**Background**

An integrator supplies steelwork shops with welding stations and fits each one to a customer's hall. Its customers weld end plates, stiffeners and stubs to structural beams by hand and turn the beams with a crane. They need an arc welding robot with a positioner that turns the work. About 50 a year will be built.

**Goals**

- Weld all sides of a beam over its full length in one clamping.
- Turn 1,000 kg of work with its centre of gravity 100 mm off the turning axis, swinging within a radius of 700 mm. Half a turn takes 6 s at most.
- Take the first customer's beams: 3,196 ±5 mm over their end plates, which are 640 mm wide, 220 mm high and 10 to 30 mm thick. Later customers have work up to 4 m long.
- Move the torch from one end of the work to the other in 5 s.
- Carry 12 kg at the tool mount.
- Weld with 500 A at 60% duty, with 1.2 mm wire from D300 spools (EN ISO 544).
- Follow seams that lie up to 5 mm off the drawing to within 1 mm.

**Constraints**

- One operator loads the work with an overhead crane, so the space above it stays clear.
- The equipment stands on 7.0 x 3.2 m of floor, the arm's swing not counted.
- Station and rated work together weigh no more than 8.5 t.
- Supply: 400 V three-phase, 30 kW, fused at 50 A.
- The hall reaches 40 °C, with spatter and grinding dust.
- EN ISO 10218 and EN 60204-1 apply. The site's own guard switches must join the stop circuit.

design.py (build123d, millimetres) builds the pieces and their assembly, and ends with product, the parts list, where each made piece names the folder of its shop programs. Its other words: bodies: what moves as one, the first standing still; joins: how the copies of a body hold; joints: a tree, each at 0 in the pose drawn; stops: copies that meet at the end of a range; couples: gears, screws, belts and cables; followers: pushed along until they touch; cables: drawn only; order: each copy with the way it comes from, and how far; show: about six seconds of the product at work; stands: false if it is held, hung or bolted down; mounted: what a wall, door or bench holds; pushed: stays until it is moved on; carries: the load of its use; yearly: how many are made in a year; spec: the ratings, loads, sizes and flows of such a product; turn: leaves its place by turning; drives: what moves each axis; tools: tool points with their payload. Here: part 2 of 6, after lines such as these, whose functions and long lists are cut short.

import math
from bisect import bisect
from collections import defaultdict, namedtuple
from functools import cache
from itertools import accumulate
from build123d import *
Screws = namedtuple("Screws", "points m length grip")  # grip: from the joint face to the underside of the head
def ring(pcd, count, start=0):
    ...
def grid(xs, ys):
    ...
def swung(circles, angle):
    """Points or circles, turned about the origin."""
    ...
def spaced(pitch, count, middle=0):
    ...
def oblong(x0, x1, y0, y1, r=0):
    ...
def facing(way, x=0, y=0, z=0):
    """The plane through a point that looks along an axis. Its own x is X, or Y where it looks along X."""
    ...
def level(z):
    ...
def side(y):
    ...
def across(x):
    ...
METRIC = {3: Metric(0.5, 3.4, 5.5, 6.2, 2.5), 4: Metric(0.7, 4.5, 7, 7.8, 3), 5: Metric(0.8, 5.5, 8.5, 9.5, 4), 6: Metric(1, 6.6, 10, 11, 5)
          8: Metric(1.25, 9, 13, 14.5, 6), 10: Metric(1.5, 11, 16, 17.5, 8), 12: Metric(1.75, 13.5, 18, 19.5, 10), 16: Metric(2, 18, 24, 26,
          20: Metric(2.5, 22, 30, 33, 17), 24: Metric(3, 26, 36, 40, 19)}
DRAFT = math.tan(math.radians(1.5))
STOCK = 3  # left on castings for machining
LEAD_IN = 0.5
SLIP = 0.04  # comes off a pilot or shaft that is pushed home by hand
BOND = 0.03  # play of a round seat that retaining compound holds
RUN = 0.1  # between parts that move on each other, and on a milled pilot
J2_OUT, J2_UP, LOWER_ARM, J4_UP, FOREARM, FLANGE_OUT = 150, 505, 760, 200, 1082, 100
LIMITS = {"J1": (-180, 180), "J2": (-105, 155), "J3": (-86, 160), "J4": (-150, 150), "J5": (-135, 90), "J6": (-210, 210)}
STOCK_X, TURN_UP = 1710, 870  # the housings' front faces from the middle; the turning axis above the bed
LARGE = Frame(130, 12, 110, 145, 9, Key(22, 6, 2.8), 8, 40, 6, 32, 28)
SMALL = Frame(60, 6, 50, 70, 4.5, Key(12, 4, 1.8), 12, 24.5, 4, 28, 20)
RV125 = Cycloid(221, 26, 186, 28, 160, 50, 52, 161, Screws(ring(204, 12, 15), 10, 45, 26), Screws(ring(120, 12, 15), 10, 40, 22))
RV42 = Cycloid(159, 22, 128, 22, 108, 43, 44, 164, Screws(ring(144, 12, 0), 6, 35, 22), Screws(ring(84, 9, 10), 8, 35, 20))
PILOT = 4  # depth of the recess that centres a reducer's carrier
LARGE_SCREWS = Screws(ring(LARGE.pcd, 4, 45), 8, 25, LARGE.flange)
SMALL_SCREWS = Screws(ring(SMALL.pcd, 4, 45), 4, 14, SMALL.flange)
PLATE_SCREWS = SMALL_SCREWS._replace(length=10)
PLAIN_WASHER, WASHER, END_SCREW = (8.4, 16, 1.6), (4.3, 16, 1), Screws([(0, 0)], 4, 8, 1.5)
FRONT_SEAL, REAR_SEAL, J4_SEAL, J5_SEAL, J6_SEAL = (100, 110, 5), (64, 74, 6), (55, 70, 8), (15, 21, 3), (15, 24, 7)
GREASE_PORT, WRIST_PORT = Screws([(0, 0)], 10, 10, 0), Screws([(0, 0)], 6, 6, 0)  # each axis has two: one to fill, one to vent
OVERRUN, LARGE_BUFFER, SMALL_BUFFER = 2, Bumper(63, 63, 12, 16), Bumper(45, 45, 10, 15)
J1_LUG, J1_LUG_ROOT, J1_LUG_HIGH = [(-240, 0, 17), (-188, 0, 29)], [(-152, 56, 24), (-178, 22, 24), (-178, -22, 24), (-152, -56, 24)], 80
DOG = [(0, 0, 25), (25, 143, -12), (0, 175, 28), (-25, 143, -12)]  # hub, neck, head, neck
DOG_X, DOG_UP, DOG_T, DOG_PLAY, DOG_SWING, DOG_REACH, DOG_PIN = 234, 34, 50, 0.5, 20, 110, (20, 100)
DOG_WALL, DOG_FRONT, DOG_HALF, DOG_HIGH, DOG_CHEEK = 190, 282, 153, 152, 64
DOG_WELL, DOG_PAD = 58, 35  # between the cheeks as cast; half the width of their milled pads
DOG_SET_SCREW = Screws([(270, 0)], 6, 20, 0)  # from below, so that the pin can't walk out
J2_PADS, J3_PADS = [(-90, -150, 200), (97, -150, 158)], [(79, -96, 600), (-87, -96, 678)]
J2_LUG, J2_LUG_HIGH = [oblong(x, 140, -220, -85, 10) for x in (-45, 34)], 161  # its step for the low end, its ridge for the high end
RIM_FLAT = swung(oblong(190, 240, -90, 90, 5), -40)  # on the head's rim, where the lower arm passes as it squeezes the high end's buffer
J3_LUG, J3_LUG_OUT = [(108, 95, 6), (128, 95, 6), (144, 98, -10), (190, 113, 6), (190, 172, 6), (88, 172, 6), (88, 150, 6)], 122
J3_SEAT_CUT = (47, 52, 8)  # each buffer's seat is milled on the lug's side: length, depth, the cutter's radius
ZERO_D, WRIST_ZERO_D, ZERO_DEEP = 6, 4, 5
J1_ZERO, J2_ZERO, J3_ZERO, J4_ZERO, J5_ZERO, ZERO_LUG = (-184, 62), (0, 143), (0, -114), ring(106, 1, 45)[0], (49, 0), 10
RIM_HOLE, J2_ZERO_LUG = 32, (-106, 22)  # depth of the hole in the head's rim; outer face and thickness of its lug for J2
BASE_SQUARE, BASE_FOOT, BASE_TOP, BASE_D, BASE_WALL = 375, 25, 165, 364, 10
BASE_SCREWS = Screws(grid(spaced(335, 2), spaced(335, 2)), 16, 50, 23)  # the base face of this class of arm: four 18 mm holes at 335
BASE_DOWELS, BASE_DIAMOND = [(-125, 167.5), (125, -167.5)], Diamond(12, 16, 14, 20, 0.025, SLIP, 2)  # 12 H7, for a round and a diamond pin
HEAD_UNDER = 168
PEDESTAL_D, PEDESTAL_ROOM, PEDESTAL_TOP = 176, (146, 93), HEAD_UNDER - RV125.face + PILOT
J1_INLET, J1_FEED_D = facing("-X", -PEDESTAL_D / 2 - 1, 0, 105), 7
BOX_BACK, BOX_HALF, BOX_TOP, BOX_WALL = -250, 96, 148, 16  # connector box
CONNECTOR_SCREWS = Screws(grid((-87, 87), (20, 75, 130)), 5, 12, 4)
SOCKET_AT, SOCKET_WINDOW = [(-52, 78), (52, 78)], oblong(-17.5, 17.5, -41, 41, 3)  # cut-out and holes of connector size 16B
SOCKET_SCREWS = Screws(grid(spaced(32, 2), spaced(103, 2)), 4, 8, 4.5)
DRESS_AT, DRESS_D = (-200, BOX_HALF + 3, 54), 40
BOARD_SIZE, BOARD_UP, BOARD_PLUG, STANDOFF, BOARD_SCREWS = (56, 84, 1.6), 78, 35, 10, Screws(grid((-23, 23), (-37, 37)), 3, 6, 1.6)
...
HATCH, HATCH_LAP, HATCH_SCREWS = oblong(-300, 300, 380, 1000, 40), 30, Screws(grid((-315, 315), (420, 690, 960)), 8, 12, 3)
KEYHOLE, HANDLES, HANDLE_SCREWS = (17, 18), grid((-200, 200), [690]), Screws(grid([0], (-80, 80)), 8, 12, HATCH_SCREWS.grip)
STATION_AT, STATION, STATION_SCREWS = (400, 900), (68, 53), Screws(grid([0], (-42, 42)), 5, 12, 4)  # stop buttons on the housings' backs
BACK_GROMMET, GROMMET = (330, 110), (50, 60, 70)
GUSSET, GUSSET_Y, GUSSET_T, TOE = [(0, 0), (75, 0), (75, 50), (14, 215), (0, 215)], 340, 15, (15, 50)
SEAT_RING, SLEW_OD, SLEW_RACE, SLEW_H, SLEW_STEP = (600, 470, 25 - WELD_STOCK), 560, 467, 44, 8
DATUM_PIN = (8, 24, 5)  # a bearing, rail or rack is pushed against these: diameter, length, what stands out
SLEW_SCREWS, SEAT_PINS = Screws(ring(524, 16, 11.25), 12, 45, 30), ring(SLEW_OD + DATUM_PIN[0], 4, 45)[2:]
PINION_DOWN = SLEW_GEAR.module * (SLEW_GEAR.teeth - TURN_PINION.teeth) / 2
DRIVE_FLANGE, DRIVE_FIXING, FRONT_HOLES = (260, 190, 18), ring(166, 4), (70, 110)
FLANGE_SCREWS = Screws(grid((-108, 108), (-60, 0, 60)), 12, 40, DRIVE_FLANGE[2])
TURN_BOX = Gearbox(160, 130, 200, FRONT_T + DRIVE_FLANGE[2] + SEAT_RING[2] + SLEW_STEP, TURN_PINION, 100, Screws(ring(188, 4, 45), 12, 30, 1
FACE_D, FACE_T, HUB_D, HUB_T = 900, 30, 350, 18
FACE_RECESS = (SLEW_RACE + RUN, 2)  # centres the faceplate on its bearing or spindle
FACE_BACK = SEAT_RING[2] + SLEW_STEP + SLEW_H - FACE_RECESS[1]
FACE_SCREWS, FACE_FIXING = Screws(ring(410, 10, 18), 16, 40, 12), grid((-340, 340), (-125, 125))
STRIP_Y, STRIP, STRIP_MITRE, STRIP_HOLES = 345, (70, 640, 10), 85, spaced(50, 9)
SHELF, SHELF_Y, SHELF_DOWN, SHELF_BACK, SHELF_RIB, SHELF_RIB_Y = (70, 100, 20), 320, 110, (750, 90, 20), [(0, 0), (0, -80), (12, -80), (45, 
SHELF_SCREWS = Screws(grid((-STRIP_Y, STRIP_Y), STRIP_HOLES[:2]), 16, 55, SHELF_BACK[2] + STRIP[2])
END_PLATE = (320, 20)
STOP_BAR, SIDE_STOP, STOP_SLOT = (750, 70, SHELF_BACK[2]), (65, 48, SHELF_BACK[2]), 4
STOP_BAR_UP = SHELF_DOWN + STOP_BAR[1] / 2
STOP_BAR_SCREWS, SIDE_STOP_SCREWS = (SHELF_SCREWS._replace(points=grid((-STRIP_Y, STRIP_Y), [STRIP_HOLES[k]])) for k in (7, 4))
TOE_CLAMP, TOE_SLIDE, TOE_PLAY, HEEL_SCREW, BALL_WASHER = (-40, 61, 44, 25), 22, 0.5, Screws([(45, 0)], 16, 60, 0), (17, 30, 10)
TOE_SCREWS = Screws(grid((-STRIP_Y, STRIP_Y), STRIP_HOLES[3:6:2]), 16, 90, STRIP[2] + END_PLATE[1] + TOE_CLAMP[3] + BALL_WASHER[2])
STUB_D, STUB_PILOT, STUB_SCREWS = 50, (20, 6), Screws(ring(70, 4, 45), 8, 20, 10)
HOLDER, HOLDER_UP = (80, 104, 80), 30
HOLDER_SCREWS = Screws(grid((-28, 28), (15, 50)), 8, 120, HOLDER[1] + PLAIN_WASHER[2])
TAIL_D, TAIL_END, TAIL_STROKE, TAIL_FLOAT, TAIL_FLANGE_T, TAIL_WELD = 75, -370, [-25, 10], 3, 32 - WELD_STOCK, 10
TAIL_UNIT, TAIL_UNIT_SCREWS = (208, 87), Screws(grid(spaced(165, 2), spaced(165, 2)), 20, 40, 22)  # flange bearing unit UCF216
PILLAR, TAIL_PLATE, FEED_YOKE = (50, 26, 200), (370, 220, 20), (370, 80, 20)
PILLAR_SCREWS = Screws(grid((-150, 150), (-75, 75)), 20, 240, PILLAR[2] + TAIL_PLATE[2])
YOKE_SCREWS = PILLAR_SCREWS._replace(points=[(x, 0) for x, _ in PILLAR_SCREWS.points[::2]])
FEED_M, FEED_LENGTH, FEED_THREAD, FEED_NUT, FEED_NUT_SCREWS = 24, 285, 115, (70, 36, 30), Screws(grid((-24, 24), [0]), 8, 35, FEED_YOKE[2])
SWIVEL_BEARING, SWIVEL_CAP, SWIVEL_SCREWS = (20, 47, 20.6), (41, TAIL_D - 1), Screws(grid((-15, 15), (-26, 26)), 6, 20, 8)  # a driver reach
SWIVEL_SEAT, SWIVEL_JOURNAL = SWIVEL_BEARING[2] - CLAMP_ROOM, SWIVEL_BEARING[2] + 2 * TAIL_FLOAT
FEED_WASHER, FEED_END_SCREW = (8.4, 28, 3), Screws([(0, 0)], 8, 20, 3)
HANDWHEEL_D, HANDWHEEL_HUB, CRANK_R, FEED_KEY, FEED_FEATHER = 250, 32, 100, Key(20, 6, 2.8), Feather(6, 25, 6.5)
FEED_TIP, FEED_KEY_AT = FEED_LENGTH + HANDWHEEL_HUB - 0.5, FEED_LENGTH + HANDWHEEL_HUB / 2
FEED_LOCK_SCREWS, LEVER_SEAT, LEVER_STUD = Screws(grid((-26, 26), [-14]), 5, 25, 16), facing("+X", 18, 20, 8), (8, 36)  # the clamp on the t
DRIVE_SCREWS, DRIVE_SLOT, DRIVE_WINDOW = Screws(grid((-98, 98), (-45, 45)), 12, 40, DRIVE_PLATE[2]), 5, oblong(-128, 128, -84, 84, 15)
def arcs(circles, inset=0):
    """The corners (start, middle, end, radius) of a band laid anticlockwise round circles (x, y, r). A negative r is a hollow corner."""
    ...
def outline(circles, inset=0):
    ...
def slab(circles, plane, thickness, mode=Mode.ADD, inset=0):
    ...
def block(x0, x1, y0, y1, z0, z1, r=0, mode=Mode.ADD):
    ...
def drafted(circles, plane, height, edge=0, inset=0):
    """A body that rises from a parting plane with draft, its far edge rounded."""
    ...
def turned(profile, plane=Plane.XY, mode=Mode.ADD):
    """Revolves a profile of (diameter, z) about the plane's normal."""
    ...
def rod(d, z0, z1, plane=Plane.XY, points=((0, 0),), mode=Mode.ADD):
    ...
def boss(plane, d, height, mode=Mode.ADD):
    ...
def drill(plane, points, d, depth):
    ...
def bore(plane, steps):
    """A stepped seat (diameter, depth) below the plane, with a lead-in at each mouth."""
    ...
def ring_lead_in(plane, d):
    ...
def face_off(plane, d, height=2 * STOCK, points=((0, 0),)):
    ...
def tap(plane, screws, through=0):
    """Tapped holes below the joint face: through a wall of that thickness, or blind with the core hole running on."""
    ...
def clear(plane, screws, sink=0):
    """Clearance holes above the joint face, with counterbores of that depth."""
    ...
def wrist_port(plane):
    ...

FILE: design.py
def section(x, y0, y1, z0, z1, above, below, mid):
    """A link's outline across X. above and below say how full its halves are: 2 an ellipse, 6 nearly square."""
    y, half, edges = (y0 + y1) / 2, (y1 - y0) / 2, []
    for high, power in ((z1 - mid, above), (z0 - mid, below)):
        lean = min(DRAFT * abs(high), 0.6 * half)
        turns = [k * math.pi / 400 for k in range(401)]
        rise = [abs(math.sin(t)) ** (2 / power) if 0 < k < 400 else 0 for k, t in enumerate(turns)]
        fine = [Vector(x, y + (half - lean * r) * math.copysign(abs(math.cos(t)) ** (2 / power), math.cos(t)), mid + high * r) for t, r in zip(turns, rise)]
        run = [0, *accumulate((b - a).length for a, b in zip(fine, fine[1:]))]
        spots = [(bisect(run, s := run[-1] * k / 12) - 1, s) for k in range(1, 12)]
        points = [fine[0], *(fine[i] + (fine[i + 1] - fine[i]) * ((s - run[i]) / (run[i + 1] - run[i])) for i, s in spots), fine[-1]]
        ways = [Vector(0, -lean, way * high).normalized() * (run[-1] / 12) for way in (1, -1)]
        edges.append(Edge.make_spline(points, ways, parameters=list(range(13)), scale=False))
    return Wire(edges)


def even(rows, count=22):
    """Rows at even steps, on curves that pass through the given ones and never overshoot them."""
    steps = [math.hypot(b[0] - a[0], max(abs(v - u) for u, v in zip(a[1:5], b[1:5]))) for a, b in zip(rows, rows[1:])]
    rates = [[(v - u) / h for u, v in zip(a, b)] for a, b, h in zip(rows, rows[1:], steps)]
    slopes = [rates[0], *([2 * p * q / (p + q) if p * q > 0 else 0 for p, q in zip(a, b)] for a, b in zip(rates, rates[1:])), rates[-1]]
    out = []
    for i in range(count):
        s, k = i * sum(steps) / (count - 1), 0
        while k < len(steps) - 1 and s > steps[k]:
            s, k = s - steps[k], k + 1
        t, h = s / steps[k], steps[k]
        out.append([(1 + 2 * t) * (1 - t) ** 2 * a + t * (1 - t) ** 2 * h * p + t * t * (3 - 2 * t) * b + t * t * (t - 1) * h * q
                    for a, b, p, q in zip(rows[k], rows[k + 1], slopes[k], slopes[k + 1])])
    return out


def flowing(rows, plane, wall=0):
    """A smooth body along the plane's X through rows; with a wall, the room inside it."""
    laid = []
    for k, row in enumerate(rows):
        a, b = rows[max(k - 1, 0)], rows[min(k + 1, len(rows) - 1)]
        sides = [row[i] + wall * math.hypot(1, (b[i] - a[i]) / (b[0] - a[0])) * (1 if i % 2 else -1) for i in range(1, 5)]
        laid.append((row[0], *sides, *row[5:]))
    return Solid.make_loft([plane * section(*row) for row in even(laid)])


def bent(sheet):
    """Sheet that follows a line, with the same inside radius at every bend."""
    points, half = [Vector(*p) for p in sheet.line], sheet.thickness / 2
    lefts = [Vector(0, 0, 1).cross(b - a).normalized() for a, b in zip(points, points[1:])]
    right, left = [(*tuple(points[0] - lefts[0] * half)[:2], 0)], [(*tuple(points[0] + lefts[0] * half)[:2], 0)]
    for corner, a, b in zip(points[1:], lefts, lefts[1:]):
        turn = math.copysign(sheet.radius + half, a.cross(b).Z)
        centre = corner + (a + b) * (turn / (1 + a.dot(b)))
        right.append((centre.X, centre.Y, half + turn))
        left.append((centre.X, centre.Y, half - turn))
    ends = [(*tuple(points[-1] + lefts[-1] * h)[:2], 0) for h in (-half, half)]
    slab(right + ends + left[::-1], sheet.plane, sheet.width)


def plate(length, width, thickness, r=0, z=0, mode=Mode.ADD):
    block(-length / 2, length / 2, -width / 2, width / 2, z, z + thickness, r, mode)


def box_tube(width, height, wall, plane, length):
    outer = oblong(-width / 2, width / 2, -height / 2, height / 2, 2 * wall)
    slab(outer, plane, length)
    slab(outer, plane, length, Mode.SUBTRACT, wall)


def slots(screws, travel, plane=Plane.XY):
    for x, y in screws.points:
        slab([(x + way * travel[0] / 2, y + way * travel[1] / 2, METRIC[screws.m].hole / 2) for way in (-1, 1)], plane, screws.grip, Mode.SUBTRACT)


def toothed(gear, internal=False):
    """The outline of involute teeth at 20 degrees, with a gap on +X; internal: the room inside a ring gear."""
    m, pitch, pressure = gear.module, gear.module * gear.teeth / 2, math.radians(20)
    base, root, tip = pitch * math.cos(pressure), pitch - m * (0.8 if internal else 1.25), pitch + m * (1.25 if internal else 1)
    involute = lambda a: math.tan(a) - a
    gap = lambda r: (math.pi * m / 2 + gear.backlash * (-1 if internal else 1)) / (2 * pitch) - involute(pressure) + involute(math.acos(min(1, base / r)))
    foot = max(base, root + 0.35 * m)
    flank = [(r, gap(r)) for r in (foot, (foot + tip) / 2, tip)]
    floor = [(root, gap(foot) - 0.24 * m / root), (root + 0.3 * m, gap(foot) - 0.03 * m / root)]
    edges, step = [], math.tau / gear.teeth
    for k in range(gear.teeth):
        up = [(r * math.cos(k * step + a), r * math.sin(k * step + a)) for r, a in floor + flank]
        down = [(r * math.cos((k + 1) * step - a), r * math.sin((k + 1) * step - a)) for r, a in (floor + flank)[::-1] + [(root, -floor[0][1])]]
        edges += [Edge.make_line(*up[0:2]), Edge.make_line(*up[1:3]), Edge.make_three_point_arc(*up[2:]), Edge.make_line(up[4], down[0]),
                  Edge.make_three_point_arc(*down[:3]), *(Edge.make_line(a, b) for a, b in zip(down[2:], down[3:]))]
    return Face(Wire(edges))


def keyed(key, z0, z1, mode=Mode.ADD):
    """A shaft end with its key on +X, or the bore and keyway that take it."""
    hub = mode == Mode.SUBTRACT
    rod(key.shaft - SLIP * (not hub), z0, z1, mode=mode)
    block(0, key.shaft / 2 + key.rise - 0.3 * (not hub), -key.width / 2, key.width / 2, z0 + (not hub), z1 - (not hub), mode=mode)


def band(inner, outer, z0, z1, mode=Mode.ADD):
    turned([(inner, z0), (outer, z0), (outer, z1), (inner, z1)], mode=mode)


def pitch_radius(belt, teeth):
    return belt.pitch * teeth / math.tau


def belt_span(belt):
    """The distance between the pulleys at which the belt is taut."""
    large, small, span = pitch_radius(belt, belt.large), pitch_radius(belt, belt.small), belt.pitch * belt.teeth / 2
    for _ in range(8):
        a = math.asin((large - small) / span)
        span = (belt.pitch * belt.teeth - large * (math.pi + 2 * a) - small * (math.pi - 2 * a)) / (2 * math.cos(a))
    return span


def wrist_motor_x(belt):
    return -round(math.sqrt(belt_span(belt) ** 2 - WRIST_MOTOR_UP ** 2), 2)


def flipped(items):
    """Points, circles or screws as they are seen from the other side."""
    if isinstance(items, Screws):
        return items._replace(points=flipped(items.points))
    return [(p[0], -p[1], *p[2:]) for p in reversed(items)]


# ---------------------------------------------------------------- The arm's castings

DOG_PIVOT, DOG_FACES = facing("+X", DOG_X, 0, DOG_UP), spaced(DOG_T + 2 * DOG_PLAY, 2, DOG_X)


def dog_seats():
    """Where the buffers stand, so that the dog's flanks lie flat on them at the ends of its swing."""
    hub, neck = arcs(DOG)[:2]
    along = (neck[0] - hub[2]).normalized()
    out = along.cross(Vector(0, 0, 1))
    at = hub[2] + along * DOG_REACH + out * LARGE_BUFFER.high
    (y, z), (u, v) = swung([(at.X, at.Y), (-out.X, -out.Y)], -DOG_SWING)
    return [Plane((DOG_X, way * y, DOG_UP + z), (1, 0, 0), (0, way * u, v)) for way in (1, -1)]


def stop_seats(axis, pads, buffer, arm_place):
    """Where the buffers stand that the lower arm's pads meet; arm_place: that of the lower arm at an angle of the axis."""
    return [Plane(arm_place(limit + way * OVERRUN) * facing("-X" if x > 0 else "+X", x + math.copysign(buffer.high, x), y, z).location)
            for way, limit, (x, y, z) in zip((-1, 1), LIMITS[axis], pads)]


J2_STOPS = stop_seats("J2", J2_PADS, LARGE_BUFFER, lambda angle: Location((J2_OUT, 0, J2_UP), (0, angle, 0)))
J3_STOPS = stop_seats("J3", J3_PADS, SMALL_BUFFER, lambda angle: Rot(0, angle, 0) * Pos(0, 0, -LOWER_ARM))


def stud(buffer):
    return Screws([(0, 0)], buffer.m, buffer.stud, 0)


def dog_bracket():
    (back, front), lean = spaced(DOG_WELL, 2, DOG_X), DOG_CHEEK * DRAFT
    with BuildPart() as well:
        slab([(back, 0), (front, 0), (front + lean, DOG_CHEEK), (DOG_FRONT, DOG_CHEEK), (DOG_FRONT, DOG_HIGH), (DOG_WALL - DOG_HIGH * DRAFT, DOG_HIGH),
              (DOG_WALL + 6, DOG_CHEEK + 6, 6), (back - lean, DOG_CHEEK)], side(DOG_HALF), 2 * DOG_HALF)
        for seat in dog_seats():
            split(bisect_by=seat)
    with BuildPart() as bracket:
        add(drafted(oblong(0, DOG_FRONT, -DOG_HALF, DOG_HALF, 10), level(0), DOG_HIGH, 4))
        add(well.part, mode=Mode.SUBTRACT)
        for ends in ((back - 8, back + 8), (front - 8, front + 8)):
            add(drafted(oblong(*ends, -DOG_PAD, DOG_PAD, 4), level(0), DOG_CHEEK))
    return bracket.part


@cache
def base_body(stock=0):
    half = BASE_SQUARE / 2
    with BuildPart() as body:
        add(drafted(oblong(-half, half, -half, half, 20), level(0), BASE_FOOT, 3))
        turned([(0, 0), (BASE_D + 6, 0), (BASE_D + 5, BASE_FOOT - 4), (BASE_D, BASE_FOOT + 4), (BASE_D - 8, BASE_TOP), (0, BASE_TOP)])
        add(drafted(oblong(BOX_BACK - 20, 0, -BOX_HALF - 3, BOX_HALF + 3, 12), level(0), BOX_TOP, 6))
        split(bisect_by=across(BOX_BACK - stock))
        add(dog_bracket())
        inner = BASE_D - 8 - 2 * BASE_WALL
        turned([(0, PEDESTAL_TOP + STOCK), (PEDESTAL_D, PEDESTAL_TOP + STOCK), (PEDESTAL_D + 6, BASE_FOOT), (PEDESTAL_D + 20, BASE_FOOT - 7),
                (inner - 22, BASE_FOOT - 7), (inner - 8, BASE_FOOT), (inner, BASE_TOP), (0, BASE_TOP)], mode=Mode.SUBTRACT)  # trough for the harness
    return body.part


def base_rooms():
    d, high = PEDESTAL_ROOM
    with BuildPart() as under:
        turned([(0, 0), (d + 6, 0), (d, high - 4), (d - 8, high), (0, high)])
    with BuildPart() as tunnel:
        slab(oblong(BOX_WALL - BOX_HALF, BOX_HALF - BOX_WALL, BASE_FOOT + 3, BOX_TOP - BOX_WALL, 10), across(BOX_BACK), 112)
    return under.part, tunnel.part


def make_arm_base():
    with BuildPart() as base:
        add(base_body())
        add(base_rooms(), mode=Mode.SUBTRACT)
        face_off(level(PEDESTAL_TOP), PEDESTAL_D + 10)
        bore(level(PEDESTAL_TOP), [(RV125.carrier, PILOT)])
        clear(facing("-Z", z=PEDESTAL_TOP - PILOT), RV125.output_screws, 4)
        tap(J1_INLET, GREASE_PORT)
        way, end = GREASE_PORT.m - METRIC[GREASE_PORT.m].pitch, J1_INLET.origin.X - J1_FEED_D
        turned([(0, 0), (way, 0), (way, end), (0, end - 2.5)], J1_INLET, Mode.SUBTRACT)
        rod(J1_FEED_D, J1_INLET.origin.Z, PEDESTAL_TOP, mode=Mode.SUBTRACT)
        clear(level(0), BASE_SCREWS, 4)
        drill(level(BASE_FOOT), BASE_DOWELS, 12, BASE_FOOT)
        tap(facing("-X", BOX_BACK), flipped(CONNECTOR_SCREWS))
        block(*DOG_FACES, -DOG_PAD - 1, DOG_PAD + 1, 0, DOG_CHEEK, mode=Mode.SUBTRACT)
        dowel_holes(across(DOG_FRONT), [(0, DOG_UP)], *DOG_PIN)
        tap(facing("-Z"), DOG_SET_SCREW, DOG_UP)
        for seat in dog_seats():
            tap(seat, stud(LARGE_BUFFER))
        drill(facing("+Y", *DRESS_AT), [(0, 0)], DRESS_D, 2 * BOX_WALL)
        drill(level(BOX_TOP), [J1_ZERO], ZERO_D, ZERO_DEEP)
    return base.part


def cycloid_seat(unit, sunk=0):
    """The steps that take a reducer's case, and behind them the motor's pilot."""
    return [(unit.od + 5, sunk)] * bool(sunk) + [(unit.spigot, sunk + unit.depth + 1), (LARGE.pilot, sunk + unit.motor + 1)]


J1_MOTOR = level(HEAD_UNDER + RV125.motor).rotated((0, 0, 45))
J2_MOTOR = facing("+Y", J2_OUT, J2_SEAT + RV125.motor, J2_UP)
J3_MOTOR = facing("+Y", y=J3_SEAT + RV42.motor)
J4_MOTOR = facing("-X", J4_WALL[0], J4_OFFSET, J4_UP)


def zero_lug(at):
    return [(*at, ZERO_LUG), (0.8 * at[0], 0.8 * at[1], 2 * ZERO_LUG)]


def j2_lug():
    """It stands on the drum's shoulder, inside the rim; its two slopes carry the buffers."""
    with BuildPart() as lug:
        for plan, seat in zip(J2_LUG, J2_STOPS):
            add(drafted(plan, level(HEAD_UNDER), J2_LUG_HIGH))
            split(bisect_by=seat, keep=Keep.BOTTOM)
        boss(level(HEAD_UNDER), HEAD_DRUM[1][0] - 2, J2_LUG_HIGH, Mode.INTERSECT)
    return lug.part


@cache
def head_body():
    with BuildPart() as body:
        add(flowing(HEAD_ROWS, HEAD_LOFT))
        slab(zero_lug(J2_ZERO), facing("-Y", J2_OUT, J2_ZERO_LUG[0], J2_UP), -J2_ZERO_LUG[1])
        add(j2_lug())
        add(flowing([(HEAD_ROWS[0][0] - 4, *HEAD_ROWS[0][1:]), *HEAD_ROWS[1:5]], HEAD_LOFT, HEAD_WALL), mode=Mode.SUBTRACT)
        slab(HEAD_SCOOP, side(-20), -200, Mode.SUBTRACT)
        block(-200, HEAD_RIB[0], HEAD_RIB[1], 0, 200, 600, 10, Mode.SUBTRACT)
        turned(HEAD_BARREL, facing("-Y", J2_OUT, 0, J2_UP))
        rod(HEAD_PAD_D, -2, 40, facing("-Y", J2_OUT, 0, J2_UP), HEAD_PADS)
        turned(HEAD_DRUM)
        add([drafted(plan, level(HEAD_UNDER), J1_LUG_HIGH + up, 5) for plan, up in ((J1_LUG_ROOT, 0), (J1_LUG, -8))])
        turned(HEAD_ROOM, mode=Mode.SUBTRACT)
        turned([(0, 0), (WELL_D - 8, 0), (WELL_D, 4), (WELL_D + 2, 110), (WELL_D - 30, 150), (0, 150)], J1_MOTOR, Mode.SUBTRACT)
        slab(HARNESS_HOLE, level(HEAD_DECK + 1), -25, Mode.SUBTRACT)
        add(drafted(RIM_FLAT, level(HEAD_DECK), HEAD_UNDER - HEAD_DECK), mode=Mode.SUBTRACT)
    return body.part


def make_turning_head():
    with BuildPart() as head:
        add(head_body())
        bore(facing("-Z", z=HEAD_UNDER), cycloid_seat(RV125))
        tap(facing("-Z", z=HEAD_UNDER), RV125.case_screws)
        tap(J1_MOTOR, LARGE_SCREWS)
        bore(facing("-Y", J2_OUT, HEAD_FACE, J2_UP), cycloid_seat(RV125, J2_SEAT - HEAD_FACE))
        tap(facing("-Y", J2_OUT, J2_SEAT, J2_UP), RV125.case_screws)
        tap(J2_MOTOR, LARGE_SCREWS)
        tap(level(J1_MOTOR.origin.Z), GREASE_PORT._replace(points=J1_VENT), 25)
        tap(J2_MOTOR, GREASE_PORT._replace(points=J2_PORT), 25)
        tap(level(HEAD_DECK), SPOOL_BRACKET_SCREWS, 20)
        for plane, d in ((facing("-Z", z=HEAD_UNDER), RV125.spigot), (facing("-Y", J2_OUT, J2_SEAT, J2_UP), RV125.spigot), (J1_MOTOR, LARGE.pilot), (J2_MOTOR, LARGE.pilot)):
            ring_lead_in(plane, d)
        for seat in J2_STOPS:
            tap(seat, stud(LARGE_BUFFER))
        drill(facing("-Z", z=HEAD_UNDER), flipped([J1_ZERO]), ZERO_D, RIM_HOLE)
        drill(facing("-Y", J2_OUT, J2_ZERO_LUG[0], J2_UP), [J2_ZERO], ZERO_D, J2_ZERO_LUG[1])
    return head.part


@cache
def lower_arm_body():
    with BuildPart() as body:
        add(flowing(ARM_ROWS, ARM_LOFT))
        for z, _, inner, outer, d, _ in ARM_HUBS:
            turned([(0, inner), (d - 8, inner), (d, inner - 4), (d, outer + 22), (d - 12, outer + 7), (d - 40, outer), (0, outer)], facing("+Y", z=z))
        turned([(0, 0), (GUIDE_BOSS, 0), (GUIDE_BOSS + 30, 15), (0, 15)], facing("+Y", 0, *GUIDE_AT))
        for pads, buffer in ((J2_PADS, LARGE_BUFFER), (J3_PADS, SMALL_BUFFER)):
            for x, y, z in pads:
                boss(facing("+X" if x > 0 else "-X", 0, y, z), buffer.d + 5, abs(x))
    return body.part


@cache
def lower_arm_rooms():
    with BuildPart() as room:
        add(flowing(ARM_ROWS[2:7], ARM_LOFT, ARM_WALL))
        rod(CORE_HOLE_D, 60, 150, side(0), CORE_HOLES)
    rooms = [room.part]
    for z, unit, inner, outer, _, d in ARM_HUBS:
        floor = inner - PILOT - unit.output_screws.grip
        with BuildPart() as pocket:
            turned([(0, floor), (d - 24, floor), (d - 6, floor - 9), (d + 2, outer - 12), (0, outer - 12)], facing("+Y", z=z))
        rooms.append(pocket.part)
    return rooms


def make_lower_arm():
    with BuildPart() as arm:
        add(lower_arm_body())
        add(lower_arm_rooms(), mode=Mode.SUBTRACT)
        for z, unit, inner, *_ in ARM_HUBS:
            bore(facing("+Y", 0, inner, z), [(unit.carrier, PILOT)])
            clear(facing("-Y", 0, inner - PILOT, z), unit.output_screws)
            tap(facing("+Y", 0, inner - PILOT, z), GREASE_PORT, unit.output_screws.grip)
        tap(facing("-Y", 0, *GUIDE_AT), GUIDE_SCREWS, 25)
        for z, y in ARM_ZEROS:
            face_off(facing("+Y", 0, y, z), 2 * ZERO_D)
            drill(facing("+Y", 0, y, z), [(0, 0)], ZERO_D, ZERO_DEEP)
    return arm.part


def j3_lug():
    """Under the J4 motor's bulge, clear of the cover."""
    with BuildPart() as lug:
        add(drafted(J3_LUG, side(0), J3_LUG_OUT, 2))
        split(bisect_by=across(ELBOW_REAR))
    return lug.part


def j3_seat_cut(seat):
    length, _, r = J3_SEAT_CUT
    middle, along = seat.origin + seat.z_dir * r, seat.z_dir.cross(Vector(0, length / 2, 0))
    return [(end.X, end.Z, r) for end in (middle - along, middle + along)]


@cache
def elbow_body():
    r = ELBOW_BARREL[0][2]
    with BuildPart() as body:
        loft([across(x) * outline(ELBOW_BARREL, inset) for x, inset in ((ELBOW_REAR, 0), (BULGE_FRONT - 24, 0), (BULGE_FRONT - 10, 6), (BULGE_FRONT - 2, 18), (BULGE_FRONT, 36))], ruled=True)
        turned([(0, J4_WALL[0]), (2 * r - 2, J4_WALL[0]), (2 * r - 2, BULGE_FRONT - 6), (2 * r - 7, BULGE_FRONT + 4), (2 * r - 7, ELBOW_FRONT), (0, ELBOW_FRONT)], facing("+X", z=J4_UP))
        add(drafted(ELBOW_WEB, side(0), -ELBOW_RIGHT, 6))
        add(drafted(ELBOW_WEB, side(0), -ELBOW_LEFT, 12))
        add(drafted(zero_lug(J3_ZERO), side(0), -ELBOW_RIGHT - 6, 2))
        add(j3_lug())
        for x in ELBOW_LUGS:
            add([drafted([(x - 4, J4_UP + r - 14, 14), (x, J4_UP + r, 10)], side(0), way * 26, 4) for way in (-1, 1)])
    return body.part


@cache
def elbow_rooms():
    with BuildPart() as room:
        slab(ELBOW_BARREL, across(ELBOW_REAR), J4_WALL[0] - STOCK - ELBOW_REAR, inset=ELBOW_WALL)
        slab([(0, J4_UP, J4_BODY / 2 + 3), (J4_OFFSET, J4_UP, 38)], across(J4_WALL[1]), J4_CHAMBER - J4_WALL[1])
        rod(J4_SEAL[1] - 2 * STOCK, J4_WALL[0] - STOCK, J4_WALL[1], across(0), [(0, J4_UP)])
        slab(ELBOW_ROOM, side(ELBOW_LEFT - ELBOW_WALL - 4), ELBOW_LEFT - ELBOW_RIGHT - 2 * ELBOW_WALL - 4)
    with BuildPart() as well:
        turned([(0, 0), (WELL_D - 10, 0), (WELL_D - 6, 2), (WELL_D - 4, 30), (0, 30)], J3_MOTOR)
    return room.part, well.part


J4_STEPS = [(J4_FLANGE + 1, ELBOW_FRONT - J4_SEAT), (J4_BODY, ELBOW_FRONT - J4_CHAMBER + 1)]


def make_elbow_housing():
    with BuildPart() as housing:
        add(elbow_body())
        add(elbow_rooms(), mode=Mode.SUBTRACT)
        bore(side(ELBOW_RIGHT), cycloid_seat(RV42, J3_SEAT - ELBOW_RIGHT))
        tap(side(J3_SEAT), RV42.case_screws)
        tap(J3_MOTOR, LARGE_SCREWS)
        face_off(J3_PORT, 15)
        tap(J3_PORT, GREASE_PORT)
        drill(J3_PORT, GREASE_PORT.points, 8.5, 48)
        bore(facing("+X", ELBOW_FRONT, 0, J4_UP), J4_STEPS)
        tap(facing("+X", J4_SEAT, 0, J4_UP), J4_CASE_SCREWS)
        slab(J4_LAND, across(J4_WALL[0]), -STOCK, Mode.SUBTRACT)
        (recess, deep), wall = J4_RING_SEAT, J4_WALL[1] - J4_WALL[0]
        turned([(0, 0), (recess, 0), (recess, -deep), (SMALL.pilot + 2 * J4_PILOT_LEAD, -deep), (SMALL.pilot, -deep - J4_PILOT_LEAD), (SMALL.pilot, -wall), (0, -wall)],
               J4_MOTOR, Mode.SUBTRACT)
        tap(J4_MOTOR, SMALL_SCREWS, J4_WALL[1] - J4_WALL[0])
        tap(facing("-X", ELBOW_REAR, 0, J4_UP), REAR_SCREWS)
        bore(facing("-X", J4_WALL[0], 0, J4_UP), [J4_SEAL[1:]])
        for port in J4_PORTS:
            wrist_port(port)
        for seat in J3_STOPS:
            slab(j3_seat_cut(seat), side(-J3_LUG_OUT), -J3_SEAT_CUT[1], Mode.SUBTRACT)
            tap(seat, stud(SMALL_BUFFER))
        for plane, d in ((side(J3_SEAT), RV42.spigot), (J3_MOTOR, LARGE.pilot), (facing("+X", J4_SEAT, 0, J4_UP), J4_BODY)):
            ring_lead_in(plane, d)
        drill(side(ELBOW_RIGHT), [J3_ZERO], ZERO_D, -ELBOW_RIGHT)
    return housing.part


def both_ends(profile):
    return profile + [(d, TUBE_LENGTH - z) for d, z in reversed(profile)]


def tube_body(flange):
    with BuildPart() as body:
        turned(both_ends(flange + TUBE_NECK))
        for at in ring(TUBE_D - 6, 4):
            turned(both_ends(TUBE_RIB), facing("+Z", *at))
    return body.part


def tube_flutes(mode):
    for angle in range(0, 360, 90):
        loft([Rot(Z=angle) * Pos(d / 2, 0, z) * outline(TUBE_FLUTE) for d, z in both_ends(TUBE_FLUTE_RUN)], ruled=True, mode=mode)

def make_forearm_tube():
    (pilot, high), thick = TUBE_PILOT, TUBE_SCREWS.grip
    with BuildPart() as tube:
        add(tube_body([(0, -high), (pilot - RUN, -high), (pilot - RUN, 0), (J4_BODY, 0), (J4_BODY, thick), (TUBE_NECK[0][0], thick)]))
        rod(TUBE_BORE, -10, TUBE_LENGTH + 10, mode=Mode.SUBTRACT)
        tube_flutes(Mode.SUBTRACT)
        clear(level(0), TUBE_SCREWS)
        clear(facing("-Z", z=TUBE_LENGTH), TUBE_SCREWS)
        drill(level(thick), [J4_ZERO], WRIST_ZERO_D, thick)
        dowel_holes(facing("-Z"), flipped(TUBE_DOWEL), SMALL_DIAMOND.shank, SMALL_DIAMOND.deep)
        drill(level(TUBE_LENGTH), [J4_ZERO, *TUBE_DOWEL], WRIST_ZERO_D, thick)
    return tube.part


@cache
def fork_body():
    with BuildPart() as body:
        add([drafted(FORK_SIDE, side(0), way * FORK_HALF) for way in (-1, 1)])
        turned(FORK_NECK, across(0))
        block(FORK_GAP[0], 200, -FORK_GAP[1], FORK_GAP[1], -200, 200, 70, Mode.SUBTRACT)
        turned([(0, J5_BOSS[1]), (J5_BOSS[0] - 6, J5_BOSS[1]), (J5_BOSS[0], J5_BOSS[1] + 3), (J5_BOSS[0], 68), (J5_BOSS[0] + 18, FORK_GAP[1] + 1), (0, FORK_GAP[1] + 1)], side(0))
    return body.part


def fork_room():
    with BuildPart() as room:
        slab(MOTOR_ROOM, side(FORK_HALF), 2 * FORK_HALF)
        slab(FORK_HOLLOW, side(FORK_HOLLOW_HALF), 2 * FORK_HOLLOW_HALF)
        turned(NECK_HOLLOW, across(0))
        rod(PASSAGE, FORK_REAR, FORK_GAP[0] + 20, across(0))
    return room.part


def motor_seat(belt):
    way = 1 if belt is J6_BELT else -1
    return facing("+Y" if way > 0 else "-Y", wrist_motor_x(belt), way * FORK_FLOOR, WRIST_MOTOR_UP)


def make_forearm_fork():
    with BuildPart() as fork:
        add(fork_body())
        add(fork_room(), mode=Mode.SUBTRACT)
        for way in (-1, 1):
            slab(BELT_ROOM, side(way * FORK_HALF), way * (FORK_HALF - FORK_FLOOR), Mode.SUBTRACT)
        tap(side(-FORK_HALF), COVER_SCREWS)
        tap(facing("+Y", y=FORK_HALF), flipped(COVER_SCREWS))
        for belt in (J5_BELT, J6_BELT):
            tap(motor_seat(belt), TENSION_SCREWS)
        bore(side(-FORK_FLOOR), J5_SEAT)
        tap(side(J5_SEAT[0][1] - FORK_FLOOR), J5_CAP_SCREWS)
        bore(facing("+Y", y=FORK_FLOOR), [J6_SEAT])
        tap(facing("+Y", y=FORK_FLOOR), J6_HOLDER_SCREWS, FORK_FLOOR - FORK_GAP[1])
        bore(facing("-X", FORK_REAR), [(TUBE_PILOT[0], PILOT)])
        tap(facing("-X", FORK_REAR), TUBE_SCREWS)
        dowel_holes(facing("-X", FORK_REAR), flipped(TUBE_DOWEL), SMALL_DIAMOND.shank, SMALL_DIAMOND.deep)
        drill(facing("+Y", y=FORK_HALF), [J5_ZERO], WRIST_ZERO_D, FORK_HALF - FORK_GAP[1])
    return fork.part


@cache
def cover_body(way):
    """A belt cover as cast, its joint face on z = 0; way is 1 for the right prong and -1 for the left."""
    seen = (lambda circles: circles) if way > 0 else flipped
    with BuildPart() as body:
        add(drafted(seen(FORK_SIDE), level(0), COVER_HIGH, 10, FORK_HALF * DRAFT))
        add(drafted(seen(BELT_ROOM), level(0), COVER_HIGH - COVER_WALL, 4), mode=Mode.SUBTRACT)
    return body.part


def make_belt_cover(way):
    with BuildPart() as cover:
        add(cover_body(way))
        clear(level(0), COVER_SCREWS if way > 0 else flipped(COVER_SCREWS), COVER_HIGH)
    return cover.part


@cache
def wrist_body():
    with BuildPart() as body:
        add([drafted(swung(WRIST_CHEEK, HYPOID_TURN), facing("+Y"), y) for y in (WRIST_RIGHT, WRIST_LEFT)])
        block(-100, WRIST_BACK, -WRIST_GAP, WRIST_GAP, -100, 100, 5, Mode.SUBTRACT)
        turned(WRIST_NOSE, across(0))
    return body.part


def dowel_holes(plane, points, d, depth):
    drill(plane, points, d, depth)
    drill(plane, points, d - 0.2, depth + 1)


def gear_plane(y, x=0):
    """On the wrist's left, its own x running from J5 to the hypoid pinion."""
    return Plane(facing("+Y", y=y).location * Rot(0, 0, HYPOID_TURN) * Pos(x))


def make_wrist_body():
    with BuildPart() as wrist:
        add(wrist_body())
        bore(across(WRIST_FRONT), WRIST_SEAT)
        drill(across(WRIST_FRONT), [(0, 0)], *WRIST_THROAT)
        tap(across(WRIST_FRONT), RETAINER_SCREWS)
        face_off(side(WRIST_RIGHT), J5_BOSS[0] + 4, 30)
        bore(side(WRIST_RIGHT), [(36, 3)])
        tap(side(WRIST_RIGHT + 3), J5_HUB_SCREWS, 14)
        slab(GEAR_ROOM, facing("+Y", y=GEAR_FLOOR), WRIST_LEFT - GEAR_FLOOR, Mode.SUBTRACT)
        bore(gear_plane(GEAR_FLOOR, HYPOID_X), HYPOID_SEAT)
        tap(gear_plane(WRIST_LEFT), GEAR_COVER_SCREWS)
        dowel_holes(gear_plane(WRIST_LEFT), GEAR_COVER_DOWELS[:1], 4, 6)
        dowel_holes(gear_plane(WRIST_LEFT), GEAR_COVER_DOWELS[1:], SMALL_DIAMOND.shank, SMALL_DIAMOND.deep)
        for port in J6_PORTS:
            wrist_port(port)
    return wrist.part


# ---------------------------------------------------------------- The arm's turned, milled and cut pieces

def make_gear_cover():
    with BuildPart() as cover:
        slab(WRIST_CHEEK, level(0), GEAR_COVER_T, inset=2)
        bore(level(GEAR_COVER_T), GEAR_COVER_SEAT)
        clear(level(0), GEAR_COVER_SCREWS, GEAR_COVER_T)
        drill(level(GEAR_COVER_T), GEAR_COVER_DOWELS, 4, GEAR_COVER_T)
        bore(facing("-Z", HYPOID_X), PRELOAD_SEAT)
        dowel_holes(level(GEAR_COVER_T), swung([J5_ZERO], -HYPOID_TURN), WRIST_ZERO_D, ZERO_DEEP)
    return cover.part


def make_gear_gasket():
    with BuildPart() as gasket:
        slab(WRIST_CHEEK, level(0), GEAR_GASKET, inset=2)
        slab(GEAR_WINDOW, level(0), GEAR_GASKET, Mode.SUBTRACT)
        clear(level(0), GEAR_COVER_SCREWS)
        drill(level(GEAR_GASKET), GEAR_COVER_DOWELS, 4 + 2 * RUN, GEAR_GASKET)
    return gasket.part


def make_keyed_gear(gear, key):
    with BuildPart() as wheel:
        extrude(toothed(gear), gear.width)
        keyed(key, 0, gear.width, Mode.SUBTRACT)
    return wheel.part


def make_j4_wheel():
    with BuildPart() as wheel:
        extrude(toothed(J4_WHEEL), J4_WHEEL.width)
        rod(J4_INPUT[0] + 2, 0, J4_WHEEL.width, mode=Mode.SUBTRACT)
        clear(level(0), J4_WHEEL_SCREWS, J4_WHEEL.width)
    return wheel.part


def make_screwed_ring(profile, screws, face=0, sink=0):
    """A turned piece with a circle of clearance holes from its joint face up."""
    with BuildPart() as piece:
        turned(profile)
        clear(level(face), screws, sink)
    return piece.part


def make_sleeve(profile):
    with BuildPart() as sleeve:
        turned(profile)
    return sleeve.part


def make_j5_hub():
    return make_screwed_ring(J5_HUB, J5_HUB_SCREWS)


def make_j5_cap():
    with BuildPart() as cap:
        turned(J5_CAP)
        clear(level(-SPLINE_W), J5_CAP_SCREWS, J5_CAP_T)
        tap(level(J5_CAP_T), J5_PORTS, J5_CAP_T)
    return cap.part


def make_j6_holder():
    return make_screwed_ring(J6_HOLDER, J6_HOLDER_SCREWS, FORK_FLOOR - J6_HOLDER_Y)


def make_bearing_retainer():
    return make_screwed_ring(RETAINER, RETAINER_SCREWS, 2, 5)


def key_outline(feather, z=0):
    return [(0, z + way * (feather.length - feather.width) / 2, feather.width / 2) for way in (-1, 1)]


def keyway(feather, z):
    slab(key_outline(feather, z), across(feather.floor), feather.width, Mode.SUBTRACT)


def make_cross_shaft():
    with BuildPart() as shaft:
        turned([(0, CROSS_GEAR.width)] + CROSS_SHAFT[3:])
        extrude(toothed(CROSS_GEAR), CROSS_GEAR.width)
        keyway(PULLEY_FEATHER, CROSS_KEY_AT)
        tap(level(CROSS_SHAFT[-1][1]), END_SCREW)
    return shaft.part


def make_tool_flange():
    with BuildPart() as flange:
        turned(FLANGE)
        tap(level(0), TOOL_SCREWS)
        dowel_holes(level(0), TOOL_PIN, 4, 6)
        clear(level(FLANGE_BACK), RING_GEAR_SCREWS, 6)
    return flange.part


def make_torch_adapter():
    with BuildPart() as adapter:
        turned(ADAPTER)
        clear(level(0), TOOL_SCREWS)
        drill(level(TOOL_SCREWS.grip), TOOL_PIN, 4.2, TOOL_SCREWS.grip)
        tap(level(ADAPTER_END), SENSOR_SCREWS)
    return adapter.part


def make_motor_plate():
    with BuildPart() as mount:
        slab(MOTOR_PLATE, level(0), TENSION_SCREWS.grip)
        rod(SMALL.pilot + 0.4, 0, TENSION_SCREWS.grip, mode=Mode.SUBTRACT)
        tap(level(TENSION_SCREWS.grip), PLATE_SCREWS, TENSION_SCREWS.grip)
        slots(TENSION_SCREWS, (TENSION_SLOT, 0))
        drill(level(TENSION_SCREWS.grip), PULL_HOLES, METRIC[5].hole, TENSION_SCREWS.grip)
    return mount.part


def make_stop_dog():
    with BuildPart() as dog:
        slab(DOG, level(0), DOG_T)
        drill(level(DOG_T), [(0, 0)], DOG_PIN[0] + 2 * RUN, DOG_T)
    return dog.part


def make_elbow_cover():
    with BuildPart() as cover:
        slab([(y, 0, r) for y, _, r in ELBOW_BARREL], level(0), REAR_SCREWS.grip, inset=-1)
        drill(level(REAR_SCREWS.grip), [(0, 0), (REAR_HOLE[0], 0)], REAR_HOLE[2], REAR_SCREWS.grip)
        clear(level(0), REAR_SCREWS)
        tap(facing("+Z", 0, J4_UP, REAR_SCREWS.grip), flipped(BRACKET_SCREWS), REAR_SCREWS.grip)
    return cover.part


def make_connector_plate():
    t = CONNECTOR_SCREWS.grip
    with BuildPart() as panel:
        block(-BOX_HALF, BOX_HALF, 8, BOX_TOP - 4, -t, 0, 8)
        clear(level(-t), CONNECTOR_SCREWS)
        tap(facing("+Z", 0, BOARD_UP), BOARD_SCREWS, t)
        for at in SOCKET_AT:
            slab(SOCKET_WINDOW, facing("+Z", *at), -t, Mode.SUBTRACT)
            tap(facing("+Z", *at), SOCKET_SCREWS, t)
    return panel.part


def make_battery_board():
    with BuildPart() as board:
        plate(*BOARD_SIZE)
        drill(level(BOARD_SIZE[2]), BOARD_SCREWS.points, 3.2, BOARD_SIZE[2])
        drill(level(BOARD_SIZE[2]), CELL_PEGS, CELL_PEG_D, BOARD_SIZE[2])
    return board.part


def guide_way(x):
    """Open toward the arm, so that a conduit is laid in with its plugs on."""
    return [(x, z, GUIDE_WAY_D / 2) for z in (-2, GUIDE_SIZE[1] / 2)]


def make_harness_guide():
    length, high, wide = GUIDE_SIZE
    with BuildPart() as guide:
        plate(length, wide, high)
        for x in GUIDE_WAYS:
            slab(guide_way(x), side(wide / 2), wide, Mode.SUBTRACT)
        clear(level(0), GUIDE_SCREWS)
    return guide.part


def make_feeder_bracket():
    with BuildPart() as bracket:
        bent(FEEDER_BRACKET)
        clear(facing("-X", ELBOW_REAR - REAR_SCREWS.grip), flipped(BRACKET_SCREWS))
        tap(level(FEEDER_SHELF), FEEDER_SCREWS, FEEDER_BRACKET.thickness)
    return bracket.part


LINER_EYE = (SPOOL_AT[0], SPOOL_AT[1] + 60, SPOOL_BRACKET.line[2][1] + SPOOL_BRACKET.thickness / 2)


def make_spool_bracket():
    with BuildPart() as bracket:
        bent(SPOOL_BRACKET)
        clear(level(HEAD_DECK), SPOOL_BRACKET_SCREWS)
        clear(facing("-Y", *SPOOL_AT), SPINDLE_SCREWS)
        drill(facing("+Z", *LINER_EYE), [(0, 0)], LINER_FITTING[0] + 0.5, SPOOL_BRACKET.thickness)
    return bracket.part


def make_camera_clamp(threaded):
    """The tapped half or the cap; the torch neck lies along x on z = 0."""
    wide, thick, long = CLAMP_SIZE
    with BuildPart() as half:
        plate(long, wide, thick, z=CLAMP_GAP)
        rod(NECK_D, -long, long, across(0), mode=Mode.SUBTRACT)
        if threaded:
            tap(level(CLAMP_GAP + thick), CLAMP_SCREWS, thick)
        else:
            clear(level(0), CLAMP_SCREWS)
    return half.part


def camera_seat():
    """The camera's face on the last leg of its bracket; z looks into the camera."""
    a, b = (Vector(*p) for p in CAMERA_BRACKET.line[-2:])
    along = (b - a).normalized()
    normal = Vector(0, 0, 1).cross(along)
    return Plane(Plane(b - along * 14 + normal * (CAMERA_BRACKET.thickness / 2), along, normal).location * Rot(0, 0, CAMERA_YAW))


def make_camera_bracket():
    with BuildPart() as bracket:
        bent(CAMERA_BRACKET)
        clear(facing("-Y", CLAMP_AT), CLAMP_SCREWS)
        clear(camera_seat().offset(-CAMERA_SCREWS.grip), CAMERA_SCREWS)
    return bracket.part


# ---------------------------------------------------------------- Bed

def make_bar(length, width, thickness):
    with BuildPart() as bar:
        plate(length, width, thickness)
    return bar.part


def make_rib(corners, thickness):
    with BuildPart() as rib:
        slab(corners, level(-thickness / 2), thickness)
    return rib.part


def make_bed_plate(width):
    with BuildPart() as top:
        plate(PLATE_LENGTH, width, BED_PLATE)
        drill(level(BED_PLATE), BED_FIXING, METRIC[6].hole, BED_PLATE)
    return top.part


def make_bed_strip():
    return make_bed_plate(SLOTS[2] - SLOT_W)


def make_bed_edge():
    return make_bed_plate(BED_HALF - SLOTS[2] - SLOT_W / 2)


def make_bed_pad():
    with BuildPart() as pad:
        plate(*BED_PAD)
        drill(level(BED_PAD[2]), [(0, -36)], METRIC[16].hole, BED_PAD[2])  # for a floor anchor
    return pad.part


def make_bed_rib():
    return make_rib([(0, 0), (10, 0), (BED_HALF - BED_SIDE_Y - 2, BED_HIGH), (0, BED_HIGH)], 20)


def make_slot_channel():
    wide, high, wall = SLOT_CHANNEL
    with BuildPart() as channel:
        plate(BED_LENGTH, wide, high)
        plate(BED_LENGTH, wide - 2 * wall, high, z=wall, mode=Mode.SUBTRACT)
    return channel.part


def make_bed_side():
    wide, low, high = BED_HOLE
    with BuildPart() as web:
        block(-BED_LENGTH / 2, BED_LENGTH / 2, 0, BED_HIGH, -BED_WEB / 2, BED_WEB / 2)
        for x in BED_HOLES:
            block(x - wide / 2, x + wide / 2, low, high, -BED_WEB, BED_WEB, 6, Mode.SUBTRACT)
    return web.part


def make_bulkhead():
    wide, high, _ = SLOT_CHANNEL
    with BuildPart() as web:
        block(BED_WEB - BED_SIDE_Y, BED_SIDE_Y - BED_WEB, 0, BED_HIGH, -BED_WEB / 2, BED_WEB / 2)
        for y in SLOTS:
            block(y - wide / 2 - 0.5, y + wide / 2 + 0.5, BED_HIGH - high, BED_HIGH, -BED_WEB, BED_WEB, mode=Mode.SUBTRACT)
    return web.part


# ---------------------------------------------------------------- Positioner

def make_housing_foot():
    with BuildPart() as foot:
        block(*FOOT_SIZE[:2], -FOOT_SIZE[2], FOOT_SIZE[2], 0, FOOT_T)
        clear(level(0), FOOT_SCREWS)
        drill(level(FOOT_T), TENONS, TENON[0], FOOT_T)
    return foot.part


NIPPLE_THREAD, GREASE_OUTLET = Screws([(0, 0)], 10, 8, 0), Screws([(440, 0)], 8, 5, 0)  # a tube leads on from the outlet to the raceway


def grease_face(driven):
    return level(0) if driven else facing("-Z", z=-FRONT_T)


def make_housing_front(driven=True):
    """About the turning axis, the outer face on z = 0."""
    with BuildPart() as front:
        block(-HOUSING_HALF, HOUSING_HALF, FOOT_T - TURN_UP, HOUSING_HIGH - TURN_UP, -FRONT_T, 0)
        if driven:
            for y, d in zip((0, -PINION_DOWN), FRONT_HOLES):
                drill(level(0), [(0, y)], d, FRONT_T)
            tap(facing("+Z", y=HOLDER_UP), HOLDER_SCREWS, FRONT_T)
            tap(facing("+Z", y=-PINION_DOWN), FLANGE_SCREWS, FRONT_T)
        else:
            drill(level(0), [(0, 0)], TAIL_D + 10, FRONT_T)
            for screws in (TAIL_UNIT_SCREWS, PILLAR_SCREWS, SPARE_SCREWS):
                tap(level(0), screws, FRONT_T)
        edge = facing("+X", HOUSING_HALF, 0, -FRONT_T / 2)
        tap(edge, NIPPLE_THREAD)
        end = GREASE_OUTLET.points[0][0] - HOUSING_HALF - 6
        turned([(0, 0), (8.5, 0), (8.5, end), (0, end - 2.5)], edge, Mode.SUBTRACT)
        tap(grease_face(driven), GREASE_OUTLET)
    return front.part


def make_tail_front():
    return make_housing_front(False)


def make_housing_side():
    back, top = BACK_T - HOUSING_LENGTH, HOUSING_HIGH - BACK_T
    r = HOUSING_BACK.radius + 4
    run = HOUSING_CHAMFER + (r + BACK_T / 2) * (math.tan(math.radians(22.5)) - 1)
    with BuildPart() as wall:
        slab([(back, FOOT_T), (-FRONT_T, FOOT_T), (-FRONT_T, top), (back + r + run, top - r, r), (back + r, top - r - run, r)], level(-SIDE_T / 2), SIDE_T)
        for x, z, d in SIDE_HOLES:
            drill(level(SIDE_T / 2), [(x, z)], d, SIDE_T)
    return wall.part


def make_housing_back():
    inside = across(BACK_T - HOUSING_LENGTH)
    with BuildPart() as back:
        bent(HOUSING_BACK)
        slab(HATCH, inside, -BACK_T, Mode.SUBTRACT)
        tap(inside, HATCH_SCREWS, BACK_T)
        drill(inside, [BACK_GROMMET], GROMMET[1], BACK_T)
        for way in (-1, 1):
            tap(facing("+X", BACK_T - HOUSING_LENGTH, way * STATION_AT[0], STATION_AT[1]), STATION_SCREWS, BACK_T)
    return back.part


def make_service_cover(feed=False):
    """It hangs by two keyholes on its top screws while the others go in."""
    t, (eye, lift) = HATCH_SCREWS.grip, KEYHOLE
    with BuildPart() as cover:
        slab(HATCH, level(0), t, inset=-HATCH_LAP)
        clear(level(0), HATCH_SCREWS)
        for x, y in HATCH_SCREWS.points[2::3]:
            slots(HATCH_SCREWS._replace(points=[(x, y - lift / 2)]), (0, lift))
            drill(level(t), [(x, y - lift)], eye, t)
        for at in HANDLES:
            clear(facing("+Z", *at), HANDLE_SCREWS)
        if feed:
            slab([(0, y, FEED_M / 2 + 3) for y in (TURN_UP - lift, TURN_UP)], level(0), t, Mode.SUBTRACT)
            clear(facing("+Z", 0, TURN_UP), FEED_LOCK_SCREWS)
    return cover.part


def make_tail_cover():
    return make_service_cover(True)


def make_gusset():
    return make_rib(GUSSET, GUSSET_T)


def make_toe_rib():
    return make_bar(TOE[0], 2 * GUSSET_Y - GUSSET_T, TOE[1])


def make_seat_ring():
    outer, inner, t = SEAT_RING
    with BuildPart() as seat:
        band(inner, outer, 0, t)
        tap(level(t), SLEW_SCREWS, t)
        drill(level(t), SEAT_PINS, DATUM_PIN[0], t)
    return seat.part


TAIL_FRONT = FACE_BACK + FACE_RECESS[1] - TAIL_WELD
# From the spindle's end: the drill's point, room for the feed screw's washer, and the bearing's seat
SWIVEL_BORE = [(0, 47.5), (25, 43), (25, 40), (40, 40), (40, SWIVEL_SEAT), (SWIVEL_BEARING[1] + BOND, SWIVEL_SEAT), (SWIVEL_BEARING[1] + BOND, LEAD_IN), (SWIVEL_BEARING[1] + 1, 0)]
TAIL_SPINDLE = [*((d, TAIL_END + z) for d, z in SWIVEL_BORE), (TAIL_D - 2, TAIL_END), (TAIL_D, TAIL_END + 3), (TAIL_D, TAIL_FRONT - 1), (TAIL_D - 2, TAIL_FRONT), (0, TAIL_FRONT)]


def make_tail_spindle():
    with BuildPart() as spindle:
        turned(TAIL_SPINDLE)
        tap(facing("-Z", z=TAIL_END), SWIVEL_SCREWS)
    return spindle.part


def make_swivel_cap():
    with BuildPart() as cap:
        band(*SWIVEL_CAP, 0, SWIVEL_SCREWS.grip)
        clear(level(0), SWIVEL_SCREWS)
    return cap.part


def make_tail_flange():
    with BuildPart() as flange:
        band(TAIL_D + 4 * RUN, SLEW_RACE, -TAIL_FLANGE_T, 0)
        tap(level(0), FACE_SCREWS, TAIL_FLANGE_T)
    return flange.part


def make_tail_pillar():
    outer, inner, length = PILLAR
    with BuildPart() as pillar:
        band(inner, outer, 0, length)
    return pillar.part


def make_tail_plate():
    t = TAIL_PLATE[2]
    with BuildPart() as carrier:
        plate(*TAIL_PLATE, 15)
        drill(level(t), [(0, 0)], TAIL_D + 10, t)
        clear(level(-PILLAR[2]), PILLAR_SCREWS)
        for screws in (TAIL_UNIT_SCREWS, YOKE_SCREWS):
            tap(level(t), screws, t)
    return carrier.part


def make_feed_yoke():
    with BuildPart() as yoke:
        plate(*FEED_YOKE)
        drill(level(FEED_YOKE[2]), [(0, 0)], FEED_M + 1, FEED_YOKE[2])
        clear(level(0), FEED_NUT_SCREWS)
        clear(level(-PILLAR[2]), YOKE_SCREWS)
    return yoke.part


def make_feed_nut():
    top = level(FEED_NUT[2])
    with BuildPart() as nut:
        plate(*FEED_NUT)
        drill(top, [(0, 0)], FEED_M, FEED_NUT[2])
        tap(top, FEED_NUT_SCREWS)
    return nut.part


FEED_SCREW = [(0, 0), (SWIVEL_BEARING[0] - 1, 0), (SWIVEL_BEARING[0] - SLIP, LEAD_IN), (SWIVEL_BEARING[0] - SLIP, SWIVEL_JOURNAL), (FEED_M - 1, SWIVEL_JOURNAL),
              (FEED_M, SWIVEL_JOURNAL + LEAD_IN), (FEED_M, FEED_LENGTH - LEAD_IN), (FEED_M - 1, FEED_LENGTH), (FEED_KEY.shaft - SLIP, FEED_LENGTH),
              (FEED_KEY.shaft - SLIP, FEED_TIP - LEAD_IN), (FEED_KEY.shaft - 1, FEED_TIP), (0, FEED_TIP)]

def make_feed_screw():
    with BuildPart() as screw:
        turned(FEED_SCREW)
        keyway(FEED_FEATHER, FEED_KEY_AT)
        for end in (facing("-Z"), level(FEED_TIP)):
            tap(end, FEED_END_SCREW)
    return screw.part


def make_drive_flange():
    t = DRIVE_FLANGE[2]
    with BuildPart() as flange:
        plate(*DRIVE_FLANGE)
        slots(FLANGE_SCREWS, (0, DRIVE_SLOT))  # it slides to set the backlash to 0.1
        bore(level(t), [(TURN_BOX.pilot, t + 1)])
        tap(level(t), TURN_BOX.screws, t)
        drill(level(t), DRIVE_FIXING, METRIC[6].hole, t)  # holds it while it is bored
    return flange.part


def make_faceplate():
    with BuildPart() as face:
        band(HUB_D, FACE_D, 0, FACE_T)
        bore(facing("-Z"), [FACE_RECESS])
        clear(level(FACE_RECESS[1]), FACE_SCREWS, FACE_T)
        tap(level(FACE_T), SHELF_SCREWS._replace(points=grid((-STRIP_Y, STRIP_Y), STRIP_HOLES)), FACE_T)
        drill(level(FACE_T), FACE_FIXING, METRIC[6].hole, FACE_T)  # holds it while rim and bore are milled
    return face.part


def make_faceplate_hub():
    with BuildPart() as hub:
        rod(HUB_D - 0.4, 0, HUB_T)
        tap(facing("-Z"), STUB_SCREWS)
        drill(facing("-Z"), [(0, 0)], STUB_PILOT[0], STUB_PILOT[1] + 1)
    return hub.part


def make_clamping_strip():
    """Its ends are mitred to follow the faceplate's rim, which lies toward +x."""
    x, y = STRIP[0] / 2, STRIP[1] / 2
    with BuildPart() as strip:
        slab([(-x, -y), (x, STRIP_MITRE - y), (x, y - STRIP_MITRE), (-x, y)], level(0), STRIP[2])
        drill(level(STRIP[2]), grid([0], STRIP_HOLES), METRIC[16].hole, STRIP[2])
    return strip.part


def make_shelf():
    return make_bar(*SHELF)


SHELF_BACK_UP = -SHELF_DOWN - SHELF[2] - SHELF_BACK[1] / 2


def make_shelf_back():
    with BuildPart() as back:
        plate(*SHELF_BACK)
        clear(facing("+Z", y=-SHELF_BACK_UP), SHELF_SCREWS)
    return back.part


def make_shelf_rib():
    return make_rib(SHELF_RIB, GUSSET_T)


def make_stop_bar():
    """Like the shelves, it touches the end plate only beside the beam."""
    free, high = SHELF_Y - SHELF[1] / 2, STOP_BAR[1]
    with BuildPart() as bar:
        plate(*STOP_BAR)
        block(-free, free, -high, SHELF[2] - high / 2, 0, STOP_BAR[2], 10, Mode.SUBTRACT)
        slots(STOP_BAR_SCREWS, (0, STOP_SLOT), facing("+Z", y=-STOP_BAR_UP))
    return bar.part


def make_side_stop():
    """About its screw; the end plate lies toward -x."""
    long, high, t = SIDE_STOP
    edge = END_PLATE[0] - STRIP_Y
    with BuildPart() as stop:
        block(edge, edge + long, -high / 2, high / 2, 0, t)
        slots(SIDE_STOP_SCREWS._replace(points=[(0, 0)]), (STOP_SLOT, 0))
    return stop.part


TOE_SLOT = [(x, 0, TOE_SCREWS.m / 2 + TOE_PLAY) for x in (TOE_PLAY - TOE_SLIDE, -TOE_PLAY)]


def make_toe_clamp():
    toe, back, wide, thick = TOE_CLAMP
    with BuildPart() as clamp:
        block(toe, back, -wide / 2, wide / 2, 0, thick)
        slab(TOE_SLOT, level(0), thick, Mode.SUBTRACT)
        tap(level(thick), HEEL_SCREW, thick)
    return clamp.part
